We keep getting asked for a decent spring divider, the two-pointed tool a metalworker uses to scribe circles on steel, step off distances and carry a size from a rule to the job. Our customers are toolrooms and training shops. They want to swing a circle with one hand, and they complain about cheap ones that drift between one circle and the next. I reckon on 20,000 a year, and it has to leave our door, packed, for no more than about €8.

The points should go from 1 mm apart or less up to at least 140 mm. People set to a steel rule, so it must be easy to hit a size to 0.1 mm by hand, and the setting must still be there after a dozen circles. Scribing puts about 10 N on a point, and that has to be fine at any opening. The points must scratch mild steel and sit in a punch mark. Assume ten settings a day for ten years, mostly under 80 mm, with the full range used now and then.

Closed up, it has to go into the pocket of our tool roll, which takes 210 x 85 x 20 mm. Keep it under 75 g, because it gets twirled between the fingers. It will live on benches with oily hands and damp air, so it shouldn't go rusty in the drawer.

## Design

**What the opening and the 10 N ask for**

The points must open to 140 mm and the closed tool may be 210 mm long. Legs of 150 mm from pivot to point lean 28° each at 140 mm. Legs of 120 mm would lean 36°, and the same push would bend their points a quarter harder. I take 150 mm and let each leg swing 31°, which gives 2 × 150 × sin 31° = 154 mm.

The worst load is scribing at full opening. The work pushes back with 10 N along the tool's axis, 77 mm off centre, so 770 N mm tries to spread each leg. A plain friction joint would have to hold that. With two rubbing faces at 5 mm mean radius and a friction of 0.15, it needs 770 / (2 × 0.15 × 5), about 510 N of clamping, and it can't be nudged by 0.1 mm. So a screw holds the size, and a spring keeps the slack out of it.

**Both legs in one plane**

Two legs 2.8 mm thick riveted through a lap joint would have their points 2.8 mm out of line unless they were joggled or halved. Instead, the legs lie edge to edge and rock on a small spool between them. A C-shaped bow spring pinches them onto its waist. The same bow opens the legs and carries the grip, so one strip replaces the joint's fastening, an opening spring and a bracket. That serves the €8.

The bow's ends sit in notches 1.5 mm to the grip side of the pivot and 6.4 mm out from the centre. Nearly all the pinch seats the joint, and the 1.5 mm offset opens the legs. The lever grows to 4.6 mm at full opening while the bow relaxes. I estimate 90 N closed and 35 N wide open, still to be tested. That gives 135 and 160 N mm, or 3.4 and 5 N at the screw, light for a finger at both ends.

The bow is 0.8 mm spring steel, 14 mm wide at the crown and tapering to 6 mm at the notches. Closed, the crown carries 90 × 16.5 = 1,485 N mm, which is about 1,000 MPa at full width and 1,130 MPa beside the hole for the grip. A strip 6 mm wide throughout would see 2,300 MPa. At 47 HRC, where spring steel yields at about 1,350 MPa, the wide crown holds the steady load, with little to spare.

Each leg's seat is 4.5 mm in diameter on a 4.47 mm waist, relieved in the middle so that it bears on two lands. Seen from the leg, the pinch turns through 31° as the tool opens, and it always falls between those lands, so it keeps setting the leg square. The spool's flanges, 7.6 mm across with a 2.83 mm groove, keep the legs in plane. Beyond the pivot the inner edges slope at 30°, which leaves the horns about 0.9 mm apart at full opening.

**Where the screw goes**

The screw crosses 40 mm from the pivot, so the points move 3.75 to 4 times as far as the nut. At 75 mm it would set more finely, but 140 mm of opening would then take 69 mm of nut travel and make the closed tool about 102 mm wide. The pocket allows 85. At 40 mm, 40 mm of travel covers the range.

The thread is M3 x 0.5. One turn moves the points 1.9 to 2.0 mm, so 0.1 mm is about 18° of turn, or 1.7 mm at the rim of a 10.6 mm nut. The lead angle is 3.4° against a friction angle of about 8.5°, so the nut stays put without a lock nut. The spring always loads the same flanks, so there is no backlash.

A 3 mm screw can't pass edgewise through a 2.8 mm leg, so it runs in front of the legs through two swivelling posts. It is fixed in the far post and slides through a 3.1 mm hole in the near one. A loose conical washer takes the rubbing between post and nut. A knob on the screw's end stops the nut before the horns meet.

At full opening the screw pulls 770 / 32 + 5 = 29 N. It acts 3 mm above the leg, so a 2.9 mm post shank sees 29 × 3 / 2.4 = 36 MPa.

**Legs that are light but strong enough**

Each leg is 7 mm wide and 2.8 mm thick, tapering over its last 70 mm. It weighs about 900 mm² × 2.8 × 0.00785 = 20 g. At 5 mm thick the pair alone would weigh 70 g and the tool about 86 g, over the limit. The sideways part of the scribing load, 5.1 N, bends the leg at the post hole to 5.1 × 110 / 21 = 27 MPa. Each point is half of one 60° cone, so the closed points meet as a single one.

The cone ends at a radius of 0.1 mm. Wide open, the 5.1 N bends it hardest 0.087 mm back, where its radius is 0.15 mm: 5.1 × 0.087 / (0.19 × 0.15³) = 690 MPa. The 8.6 N along the leg adds 240 MPa. The sum of 930 MPa is well under the 1,400 MPa or so that C45 bears at 50 HRC. A 30° cone ending at 0.05 mm would see over 2,000 MPa half a millimetre back, and blunt.

**Making it at 20,000 a year**

Both legs are one shape turned over, so one die makes 40,000 a year. They are blanked from 3 mm C45 strip, drilled and reamed for the posts, notched, hardened to 50–55 HRC, ground and chromed with seat and point masked. Forging would still leave all the grinding to do. The bow is pierced and blanked flat, curled, then hardened. Its tightest inside radius is 3.2 mm, four thicknesses.

The spool is turned from C45, hardened, ground and blackened. The stem and posts are cold headed from soft C10C, because their ends are riveted. Both posts start as one blank. The screw is thread-rolled 23MnB4 wire, tempered and blackened. Washer, nut and knob are turned from 11SMnPb30 bar. I buy strip, wire, bar and thread-locking compound, but no finished parts.

**Putting it together**

1. Rivet a post into each leg and the stem into the bow; check that the posts swivel.
2. Lay the spool in the far leg's seat and hook one end of the bow into that leg's notch.
3. Lay the near leg on the spool wide open, under the bow's other end, and swing it shut. The bow is never spread further than it sits.
4. Pass the screw through the near post into the far one; add washer, nut and knob. Lock screw and knob with compound, so that the nut can't undo them.
5. Check travel and points, then oil.

**Check against the brief**

- Opening: met, from touching to 154 mm.
- Setting to 0.1 mm: met by the sums, 1.7 mm of rim; the feel is to be tested on a steel rule, where the 60° tip sits a little less finely in a graduation than a 30° one.
- Holding the setting: to be tested over a dozen circles. The thread locks itself, but at full opening 10 N springs each leg by 5.1 × 110² × 150 / (3 × 206,000 × 80) = 0.19 mm, and about a third more for the taper. It springs back afterwards, but with both points pressed so hard the radius is scribed about 0.4 mm too large. The legs must be stiffened, or the buyer asked whether that will do.
- 10 N on a point: strength met at full opening in legs (27 MPa), posts (36) and screw (29 / 5 = 6), where even soft steel bears 200, and in tips, which see 930 of 1,400 MPa; the bow's crown gains only 10 × 6.4 = 64 N mm.
- Scratching steel and sitting in a punch mark: 50–55 HRC against mild steel, and a half cone on each leg; to be tested, as a 0.1 mm end bites less readily than a finer one.
- One-handed use: missed wide open, where a push across the grip can spring the bow off; otherwise to be tested. The knurled stem, 5 mm across and 17 mm tall with its neck, rolls between finger and thumb.
- Life: 25,000 settings. I estimate over a million strokes up to 80 mm but only about 10,000 over the whole range; to be tested.
- Pocket: met, 185.4 x 73.1 x 16.7 mm.
- Mass: met, about 55 g.
- Rust: to be tested. The bow, seats, points and blackened pieces rely on oil; any that rust need a better coating or, where it would wear off, as at the points, stainless steel.
- Cost: not costed; pieces, finishes, assembly and packing must be priced against the €8 before release. The shared leg die, the shared post blank, the bow's three jobs and the missing lock nut serve it.

Some weak spots stay open. The 0.03 mm play in the spool's groove, over 6.7 mm of engaged leg, lets a point shift 0.7 mm either way under a light side push; the lands bring it back, but the drag of scribing can hold it there, so the groove needs a closer fit or wider flanges. The legs can be squeezed shut by hand against the bow; if that upsets a circle, the nut must hold the near post both ways. Turned hard on the closed legs, the nut can pull with over 200 N, which may bend the soft posts: 200 × 3 / 2.4 = 250 MPa. They need a thicker shank or stronger steel. Wide open, I estimate that about 10 N across the grip, in the plane of the legs, starts the bow out of its notches. That one is the worst, because the bow can spring off in the hand, beside two sharp points. Before release its ends must be held captive in the legs, which will add some cost. How to hold them has still to be worked out: they must rock in the notches as the legs open, and still go in at assembly. Out of that plane, 2 to 3 N tips the grip by about 2.5° before the bow's ears stop it; the captive ends must take up that play too. The edge of the bow's hole is stressed above the 1,130 MPa and will yield a little at first fitting; its peak stress and fatigue life have to be worked out, and the hole or crown changed if they fall short. The model doesn't yet have any of these changes.

design.py (build123d, millimetres) builds the pieces and their assembly, and ends with product, the parts list, where each made piece names the folder of its shop programs. Its other words: bodies: what moves as one, the first standing still; joins: how the copies of a body hold; joints: a tree, each at 0 in the pose drawn; holds_by: the pair that keeps a setting, or hand, or load; flexible: thin and springy; stops: copies that meet at the end of a range; loops: pins that close a linkage; springs: their two ends; order: each copy with the way it comes from, and how far; show: about six seconds of the product at work; stands: false if it is held, hung or bolted down; set: formed after fitting; flexes: a piece that bends as the hinge; yearly: how many are made in a year; spec: the ratings, loads, sizes and flows of such a product; turn: leaves its place by turning.

FILE: design.py
"""Spring bow divider, 150 mm, with flat legs. It lies closed on its back, points toward -x, pivot on the z axis."""
from math import asin, atan2, cos, degrees, hypot, radians, sin, sqrt, tan

from build123d import *


# Leg
SIZE, LEG_W = 150, 7
LEG_T = 2.8
LEG_GAP, GAP_FROM, GAP_TO = 1, 77, 95  # the gap between the closed legs, and where it narrows and shuts
TAPER_FROM, TAPER_ANGLE, TAPER_BLEND = 80, 5, 150
POINT_ANGLE, POINT_R = 30, 0.1  # the two points are the halves of one cone, blunt enough for 10 N wide open
HORN_L, HORN_TIP, HORN_ANGLE, HORN_R = 10, 1, 30, 0.4
NOTCH_X, NOTCH_Y, NOTCH_R = 1.5, 6.4, 0.55
NOTCH_WALLS = 60, 105  # the wall toward the horn still hooks the bow when the legs are wide open
SEAT_D, POST_HOLE = 4.5, 3
RELIEF_D, RELIEF_AT, RELIEF_ANGLE = 3, 1.15, 106  # the seat bears on two lands, so that the bow sets the leg square
EDGE_Y = LEG_GAP / 2 + LEG_W
POST_X, POST_Y = -40, EDGE_Y - LEG_W / 2
TAPER_END_W = EDGE_Y - (SIZE - TAPER_FROM) * tan(radians(TAPER_ANGLE))

# Spool
FLANGE_D, FLANGE_EDGE = 7.6, 0.3
FLANGE_T, SPOOL_PLAY = 1.5, 0.03
WAIST_D, GROOVE_W = SEAT_D - SPOOL_PLAY, LEG_T + SPOOL_PLAY

# Bow spring, along the middle of the strip: from the flat crown an arc, a straight flank and a curl lead into each notch
BOW_T, BOW_R, CURL_R, FLANK_L, FLANK_ANGLE = 0.8, 8.3, 3.6, 3.3, 20
END_L, END_ANGLE = 0.5, 65  # straight, from the curl to the notch's centre
EAR_L, SLOT_W = 1.5, LEG_T + 0.05  # the ears beside each slot straddle the leg
BOW_W, BOW_END_W = 14, 6  # widest at the crown, where it is bent most
BOW_HOLE_L, BOW_HOLE_W = 2.4, 1.7  # oblong along the strip: it keys the stem and leaves no corner to crack from
BOW_FREE = 12.5  # degrees that each arc is curled further than it sits: it pinches with 90 N shut and 35 N wide open
SLOT_FLOOR = sqrt(NOTCH_R**2 - BOW_T**2 / 4)  # past the notch's centre: both edges of the slot's floor bear in the notch

# Stem
STEM_D, STEM_L, STEM_END = 5, 17, 1.5
NECK_D, NECK_L, NECK_CONE = 4.2, 1.2, 0.9
STEM_RIVET_D, STEM_RIVET_H = 3.3, 1
SPIGOT_L, SPIGOT_W = BOW_HOLE_L - 0.1, BOW_HOLE_W - 0.1
KNURL_DEPTH, STEM_TEETH, NUT_TEETH = 0.2, 24, 48  # straight knurls on the stem and the nut's rim

# Posts
POST_D, POST_EDGE = 6, 0.5
POST_H = 6
SHANK_D, SHANK_L = POST_HOLE - 0.1, LEG_T + 0.2  # free to swivel when plated and riveted
HOLLOW_D, RIM_D, RIM_H = 2.1, 4.2, 0.4  # the hollow tail is rolled out behind the leg, with too little force to swell the shank

# Screw, washer, nut and knob
THREAD_D, PITCH = 3, 0.5  # ISO metric M3 x 0.5
CLEAR_D, MOUTH, SCREW_END, DRILL_POINT = 3.1, 0.15, 0.2, 140
WASHER_NOSE_D, WASHER_D, WASHER_L = 4.9, 5.5, 4
NUT_D, NUT_L, RIM_FROM, RIM_TO = 10.6, 6.4, 4.3, 5.9
HUB_D, HUB_L, HUB_WAIST_D, COVE_R = 5.6, 4, 4.6, 1.5
KNOB_D, KNOB_L, KNOB_FACE_D, KNOB_BELLY, KNOB_TIP_R = 5.2, 5, 4, 1.5, 2
KNOB_GRIP = 2.5  # the knob is screwed tight onto the run-out of its own thread
KNOB_THREAD, KNOB_DRILL = KNOB_GRIP + 1.5 * PITCH, KNOB_GRIP + 3 * PITCH
TRAVEL = 40  # of the nut

# The knob is an egg of three tangent arcs: front, flank and tip
KNOB_FRONT_R = (KNOB_BELLY**2 + (KNOB_D - KNOB_FACE_D) ** 2 / 4) / (KNOB_D - KNOB_FACE_D)
KNOB_LEAN = 2 * atan2(KNOB_D / 2 - KNOB_TIP_R, KNOB_L - KNOB_TIP_R - KNOB_BELLY)
KNOB_FLANK_R = KNOB_TIP_R + (KNOB_L - KNOB_TIP_R - KNOB_BELLY) / sin(KNOB_LEAN)
KNOB_BLEND = (KNOB_TIP_R * cos(KNOB_LEAN), KNOB_L - KNOB_TIP_R * (1 - sin(KNOB_LEAN)))

# Places
MID_Z = BOW_W / 2
FACE_Z = MID_Z + LEG_T / 2
SCREW_Z = FACE_Z + POST_H / 2
FLANK, END = radians(FLANK_ANGLE), radians(END_ANGLE)
CROWN_X = NOTCH_X + END_L * cos(END) + CURL_R * (sin(END) - sin(FLANK)) + FLANK_L * cos(FLANK) + BOW_R * (1 + sin(FLANK)) + BOW_T / 2
CROWN_Y = NOTCH_Y + END_L * sin(END) + CURL_R * (cos(FLANK) - cos(END)) + FLANK_L * sin(FLANK) - BOW_R * cos(FLANK)  # where the flat ends
SCREW_Y = POST_Y + POST_D / 2
WASHER_Y = -SCREW_Y
NUT_Y = WASHER_Y - WASHER_L
KNOB_Y = NUT_Y - NUT_L - TRAVEL
SCREW_L = SCREW_Y - KNOB_Y + KNOB_GRIP

ON_Z = (Align.CENTER, Align.CENTER, Align.MIN)
CROSS_HOLE = Plane((0, -POST_D / 2, POST_H / 2), z_dir=(0, -1, 0))


def leg_outline(seat_d=SEAT_D):
    """The pivot is the origin, and the outer edge is toward +y."""
    vee_x = HORN_L - (LEG_W - HORN_TIP) / tan(radians(HORN_ANGLE))
    with BuildSketch() as outline:
        Polygon((-SIZE, 0), (-GAP_TO, 0), (-GAP_FROM, LEG_GAP / 2), (vee_x, LEG_GAP / 2), (HORN_L, EDGE_Y - HORN_TIP),
                (HORN_L, EDGE_Y), (-TAPER_FROM, EDGE_Y), (-SIZE, TAPER_END_W), align=None)
        fillet(outline.vertices().sort_by_distance((-TAPER_FROM, EDGE_Y))[0], TAPER_BLEND)
        fillet(outline.vertices().group_by(Axis.X)[-1], HORN_R)
        Circle(seat_d / 2, mode=Mode.SUBTRACT)
        with PolarLocations(RELIEF_AT, 1, RELIEF_ANGLE):
            Circle(RELIEF_D / 2, mode=Mode.SUBTRACT)
    return outline.sketch


def make_leg():
    with BuildPart() as leg:
        extrude(leg_outline(), LEG_T / 2, both=True)
        with BuildSketch():  # the notch is a vee with a round floor, in which the bow's end rocks
            with Locations([Pos(NOTCH_X, NOTCH_Y) * Rot(Z=wall) * Pos(LEG_W / 2, 0) for wall in NOTCH_WALLS]):
                SlotCenterToCenter(LEG_W, 2 * NOTCH_R)
        extrude(amount=LEG_T, both=True, mode=Mode.SUBTRACT)
        with Locations((POST_X, POST_Y)):
            Hole(POST_HOLE / 2)
        with BuildSketch(), Locations((-SIZE, POINT_R)):  # what is cut away round the point
            Polygon((0, 0), (LEG_W / tan(radians(POINT_ANGLE)), LEG_W), (0, LEG_W), align=None)
        revolve(axis=Axis.X, mode=Mode.SUBTRACT)
    return leg.part


def make_spool():
    with BuildPart() as spool:
        Cylinder(FLANGE_D / 2, GROOVE_W + 2 * FLANGE_T)
        chamfer(spool.edges().filter_by(GeomType.CIRCLE), FLANGE_EDGE)
        Cylinder(FLANGE_D / 2, GROOVE_W, mode=Mode.SUBTRACT)
        Cylinder(WAIST_D / 2, GROOVE_W)
    return spool.part


def bow_line():
    """The middle of the strip, from the middle of the crown to the tip of the ears on the +y side."""
    with BuildLine() as line:
        crown = PolarLine((CROWN_X - BOW_T / 2, 0), CROWN_Y, 90)
        arc = JernArc(crown @ 1, crown % 1, BOW_R, 90 + FLANK_ANGLE)
        flank = PolarLine(arc @ 1, FLANK_L, 180 + FLANK_ANGLE)
        curl = JernArc(flank @ 1, flank % 1, CURL_R, END_ANGLE - FLANK_ANGLE)
        PolarLine(curl @ 1, END_L + SLOT_FLOOR + EAR_L, 180 + END_ANGLE)
    return line.wire()


def bow_width(x):
    return BOW_END_W + (BOW_W - BOW_END_W) * (x - NOTCH_X) / (CROWN_X - NOTCH_X)


def make_bow_spring():
    """The pivot is the origin, and the crown is toward +x."""
    with BuildPart() as bow:
        with BuildSketch():
            trace(bow_line(), BOW_T)
        extrude(amount=BOW_W / 2, both=True)
        with Locations(Pos(NOTCH_X, NOTCH_Y) * Rot(Z=180 + END_ANGLE) * Pos(SLOT_FLOOR + EAR_L, 0)):
            Box(2 * EAR_L, 2 * BOW_T, SLOT_W, mode=Mode.SUBTRACT)
        mirror(about=Plane.XZ)
        with BuildSketch(Plane.YZ):
            SlotOverall(BOW_HOLE_L, BOW_HOLE_W)
        extrude(amount=2 * CROWN_X, mode=Mode.SUBTRACT)
        with BuildSketch(Plane.XZ):
            side = [(x, bow_width(x) / 2) for x in (0, 2 * CROWN_X)]
            Polygon(*[(x, -z) for x, z in side], *reversed(side), align=None)
        extrude(amount=2 * BOW_R, both=True, mode=Mode.INTERSECT)
    return bow.part


def knurl(d, teeth):
    """The section of a knurl's grooves, round a grip of that diameter."""
    with BuildSketch() as grooves, PolarLocations(d / 2, teeth):
        RegularPolygon(KNURL_DEPTH, 4)
    return grooves.sketch


def make_stem():
    """The shoulder is on z = 0."""
    with BuildPart() as stem:
        with BuildSketch(Plane.XZ) as half:
            Polygon((0, 0), (NECK_D / 2, 0), (NECK_D / 2, NECK_L), (STEM_D / 2, NECK_L + NECK_CONE),
                    (STEM_D / 2, STEM_L), (0, STEM_L), align=None)
            fillet(half.vertices().sort_by_distance((STEM_D / 2, STEM_L))[0], STEM_END)
        revolve(axis=Axis.Z)
        extrude(knurl(STEM_D, STEM_TEETH), STEM_L, mode=Mode.SUBTRACT)
        with BuildSketch():
            SlotOverall(SPIGOT_L, SPIGOT_W, rotation=90)
        extrude(amount=-BOW_T)
        with Locations((0, 0, -BOW_T - STEM_RIVET_H)):
            Cylinder(STEM_RIVET_D / 2, STEM_RIVET_H, align=ON_Z)
        fillet(stem.edges().sort_by(Axis.Z)[0], STEM_RIVET_H / 3)
    return stem.part


def post_body():
    """Head, shank and rolled rim of both posts; the shoulder is on z = 0."""
    with BuildPart() as post:
        Cylinder(POST_D / 2, POST_H, align=ON_Z)
        fillet(post.edges().sort_by(Axis.Z)[-1], POST_EDGE)
        with Locations((0, 0, -SHANK_L)):
            Cylinder(SHANK_D / 2, SHANK_L, align=ON_Z)
        with Locations((0, 0, -SHANK_L - RIM_H)):
            Cylinder(RIM_D / 2, RIM_H, align=ON_Z)
            Cylinder(HOLLOW_D / 2, RIM_H, align=ON_Z, mode=Mode.SUBTRACT)
        fillet(post.edges().group_by(Axis.Z)[0], 3 * RIM_H / 4)
    return post.part


def make_anchor_post():
    with BuildPart() as post:
        add(post_body())
        with Locations(CROSS_HOLE):
            CounterSinkHole(THREAD_D / 2, THREAD_D / 2 + MOUTH, counter_sink_angle=90)
    return post.part


def make_guide_post():
    with BuildPart() as post:
        add(post_body())
        with Locations(CROSS_HOLE):
            Hole(CLEAR_D / 2)
    return post.part


def make_screw():
    """Threaded from end to end; the end on z = 0 lies flush in the anchor post."""
    with BuildPart() as screw:
        Cylinder(THREAD_D / 2, SCREW_L, align=ON_Z)
        chamfer(screw.edges().filter_by(GeomType.CIRCLE), SCREW_END)
    return screw.part


def make_thrust_washer():
    with BuildPart() as washer:
        Cone(WASHER_NOSE_D / 2, WASHER_D / 2, WASHER_L, align=ON_Z)
        Hole(CLEAR_D / 2)
    return washer.part


def make_thumb_nut():
    """The hub's face is on z = 0."""
    cove_x = HUB_WAIST_D / 2 + COVE_R
    with BuildPart() as nut:
        with BuildSketch(Plane.XZ):
            Polygon((0, 0), (HUB_D / 2, 0), (HUB_D / 2, HUB_L - COVE_R), (cove_x, HUB_L), (NUT_D / 2, RIM_FROM),
                    (NUT_D / 2, RIM_TO), (HUB_D / 2, NUT_L), (0, NUT_L), align=None)
            with Locations((cove_x, HUB_L - COVE_R)):
                Circle(COVE_R, mode=Mode.SUBTRACT)
        revolve(axis=Axis.Z)
        extrude(knurl(NUT_D, NUT_TEETH), NUT_L, mode=Mode.SUBTRACT)
        with Locations(-Plane.XY):
            CounterSinkHole(THREAD_D / 2, THREAD_D / 2 + MOUTH, counter_sink_angle=90)
    return nut.part


def make_end_knob():
    """The face is on z = 0."""
    core = (THREAD_D - PITCH) / 2
    with BuildPart() as knob:
        with BuildSketch(Plane.XZ):
            with BuildLine():
                Polyline((0, KNOB_L), (0, KNOB_DRILL + core / tan(radians(DRILL_POINT / 2))),
                         (core, KNOB_DRILL), (core, 0), (KNOB_FACE_D / 2, 0))
                RadiusArc((KNOB_FACE_D / 2, 0), (KNOB_D / 2, KNOB_BELLY), -KNOB_FRONT_R)
                RadiusArc((KNOB_D / 2, KNOB_BELLY), KNOB_BLEND, -KNOB_FLANK_R)
                RadiusArc(KNOB_BLEND, (0, KNOB_L), -KNOB_TIP_R)
            make_face()
        revolve(axis=Axis.Z)
        with Locations(-Plane.XY):
            CounterSinkHole(THREAD_D / 2, THREAD_D / 2 + MOUTH, KNOB_THREAD, counter_sink_angle=90)
    return knob.part


def on_screw(y):
    """A place on the screw's axis, with z toward the knob."""
    return Location((POST_X, y, SCREW_Z), (90, 0, 0))


if __name__ == "__main__":
    leg = make_leg()
    assembly = Compound(children=[
        Location((0, 0, MID_Z)) * leg,  # Leg-1
        Location((0, 0, MID_Z), (180, 0, 0)) * leg,  # Leg-2
        Location((0, 0, MID_Z)) * make_spool(),  # Spool-1
        Location((0, 0, MID_Z)) * make_bow_spring(),  # Bow spring-1
        Location((CROWN_X, 0, MID_Z), (0, 90, 0)) * make_stem(),  # Stem-1
        Location((POST_X, POST_Y, FACE_Z)) * make_anchor_post(),  # Anchor post-1
        Location((POST_X, -POST_Y, FACE_Z)) * make_guide_post(),  # Guide post-1
        on_screw(SCREW_Y) * make_screw(),  # Screw-1
        on_screw(WASHER_Y) * make_thrust_washer(),  # Thrust washer-1
        on_screw(NUT_Y) * make_thumb_nut(),  # Thumb nut-1
        on_screw(KNOB_Y) * make_end_knob(),  # End knob-1
    ])


def thread(male, start, end):
    return [{"male": male, "d": THREAD_D, "pitch": PITCH, "from": start, "to": end}]


def setting(travel):
    """The nut's turn and each leg's swing, in degrees, when the nut has run out so far."""
    return {"nut": 360 * travel / PITCH, "flex": degrees(asin((POST_Y + travel / 2) / hypot(POST_X, POST_Y)) - atan2(POST_Y, -POST_X))}


TURNS, SWING = setting(TRAVEL).values()
# The bow rocks in its notches and closes as the legs open: its crown turns about this place, and stays midway between them
FLEX_Y = NOTCH_Y - NOTCH_X * tan(radians(SWING / 2))
FLEX_X = -FLEX_Y * tan(radians(SWING / 2))
UP, OUT, TOP = [0, 0, 1], [0, -1, 0], [1, 0, 0]
SOFT, FREE_CUTTING = "cold-heading steel C10C", "free-cutting steel 11SMnPb30"

product = {
    "name": "Spring bow divider, 150 mm",
    "yearly": 20000,
    "pieces": {
        "Leg": {"folder": "leg", "material": "steel C45", "finish": "chrome"},
        "Spool": {"folder": "spool", "material": "steel C45", "finish": "blackened steel"},
        # C75S strip, bought annealed and hardened after forming
        "Bow spring": {"folder": "bow_spring", "material": "spring steel", "finish": "polished steel", "flexible": True},
        "Stem": {"folder": "stem", "material": SOFT, "finish": "zinc steel", "set": True},
        "Anchor post": {"folder": "anchor_post", "material": SOFT, "finish": "nickel", "set": True,
                        "threads": thread(False, [0, -POST_D / 2, POST_H / 2], [0, POST_D / 2, POST_H / 2])},
        "Guide post": {"folder": "guide_post", "material": SOFT, "finish": "nickel", "set": True},
        "Screw": {"folder": "screw", "material": "bolt steel 23MnB4", "finish": "blackened steel",
                  "threads": thread(True, [0, 0, 0], [0, 0, SCREW_L])},
        "Thrust washer": {"folder": "thrust_washer", "material": FREE_CUTTING, "finish": "blackened steel"},
        "Thumb nut": {"folder": "thumb_nut", "material": FREE_CUTTING, "finish": "chrome",
                      "threads": thread(False, [0, 0, 0], [0, 0, NUT_L])},
        "End knob": {"folder": "end_knob", "material": FREE_CUTTING, "finish": "chrome",
                     "threads": thread(False, [0, 0, 0], [0, 0, KNOB_THREAD])},
    },
    "bodies": {
        "far leg": ["Leg-1", "Spool-1"],  # the spool is only trapped between the seats, and may turn with either leg
        "near leg": ["Leg-2"],
        "bow": ["Bow spring-1", "Stem-1"],
        "screw": ["Anchor post-1", "Screw-1", "End knob-1"],
        "nut": ["Thumb nut-1"],
        "guide": ["Guide post-1", "Thrust washer-1"],  # the washer is loose on the screw, and only pressed against the post
    },
    "joins": [["Stem-1", "Bow spring-1", "stake"],
              # Both are screwed together; thread-locking compound, wicked in afterwards, keeps the nut from undoing them
              ["Screw-1", "Anchor post-1", "glue"], ["End knob-1", "Screw-1", "glue"]],
    "joints": [
        # No hinge of its own: both notches carry the bow, so it always turns half as far as "open"
        {"name": "flex", "type": "hinge", "on": "far leg", "moves": "bow", "at": [FLEX_X, FLEX_Y, MID_Z], "axis": UP,
         "range": [0, SWING], "flexes": "Bow spring-1"},
        {"name": "open", "type": "hinge", "on": "far leg", "moves": "near leg", "at": [0, 0, MID_Z], "axis": UP, "range": [0, 2 * SWING]},
        {"name": "swivel", "type": "hinge", "on": "far leg", "moves": "screw", "at": [POST_X, POST_Y, MID_Z], "axis": UP, "range": [0, SWING]},
        {"name": "nut", "type": "screw", "on": "screw", "moves": "nut", "at": [POST_X, NUT_Y, SCREW_Z], "axis": OUT, "pitch": PITCH,
         "range": [0, TURNS], "holds_by": ["Thumb nut-1", "Thrust washer-1"]},
        # The post slides on the screw and the spring holds it against washer and nut; squeezing the legs lifts it off
        {"name": "thrust", "type": "hinge", "on": "nut", "moves": "guide", "at": [POST_X, NUT_Y, SCREW_Z], "axis": OUT},
    ],
    "loops": [{"between": ["near leg", "guide"], "at": [POST_X, -POST_Y, MID_Z], "axis": UP}],
    "stops": [{"joint": "open", "at": 0, "between": ["Leg-1", "Leg-2"]},
              {"joint": "nut", "at": TURNS, "between": ["Thumb nut-1", "End knob-1"]}],
    # The ends are not fast to the legs but rock in the notches: the bow is spread most when closed, and relaxes as they open
    "springs": [{"copy": "Bow spring-1", "from": ["far leg", [NOTCH_X, NOTCH_Y, MID_Z]], "to": ["near leg", [NOTCH_X, -NOTCH_Y, MID_Z]]}],
    "order": [
        {"put": ["Leg-1"]},
        {"put": ["Anchor post-1"], "from": UP, "travel": 10},
        {"group": "near leg", "steps": [{"put": ["Leg-2"]}, {"put": ["Guide post-1"], "from": UP, "travel": 10}]},
        {"group": "bow", "steps": [{"put": ["Bow spring-1"]}, {"put": ["Stem-1"], "from": TOP, "travel": 10}]},
        {"put": ["Spool-1"], "from": OUT, "travel": 10},
        # The bow is hooked into the far leg. The near leg is laid on the spool wide open, under the bow's other end, and swung shut,
        # which spreads the bow no further than it sits
        {"put": ["@bow"], "turn": {"at": [NOTCH_X, NOTCH_Y, MID_Z], "axis": UP, "angle": SWING}, "path": [[0, 2, 0], [15, 0, 0]]},
        {"put": ["@near leg"], "turn": {"at": [0, 0, MID_Z], "axis": UP, "angle": 2 * SWING},
         "path": [list(Vector(move).rotate(Axis.Z, 2 * SWING)) for move in ((0, -1, 0), (-20, 0, 0))]},
        {"put": ["Screw-1"], "from": OUT, "travel": 16},
        {"put": ["Thrust washer-1"], "from": OUT, "travel": 60},
        {"put": ["Thumb nut-1"], "from": OUT, "travel": 55},
        {"put": ["End knob-1"], "from": OUT, "travel": 6},
    ],
    "show": [{"move": setting(TRAVEL), "seconds": 3}, {"move": setting(TRAVEL / 3), "seconds": 2}, {"move": setting(0), "seconds": 1.5}],
    "stands": False,
    "spec": {"size": [185.5, 73, None], "grams": 55,
             "work": [{"drive": "nut", "by": "finger", "out": "open", "travel": 61}],
             "loads": [{"on": "Leg-2", "newtons": 10, "way": TOP, "at": [-SIZE, 0, MID_Z]},  # scribing
                       {"joint": "nut", "newton_metres": 0.15}]},  # finger and thumb at their hardest
}
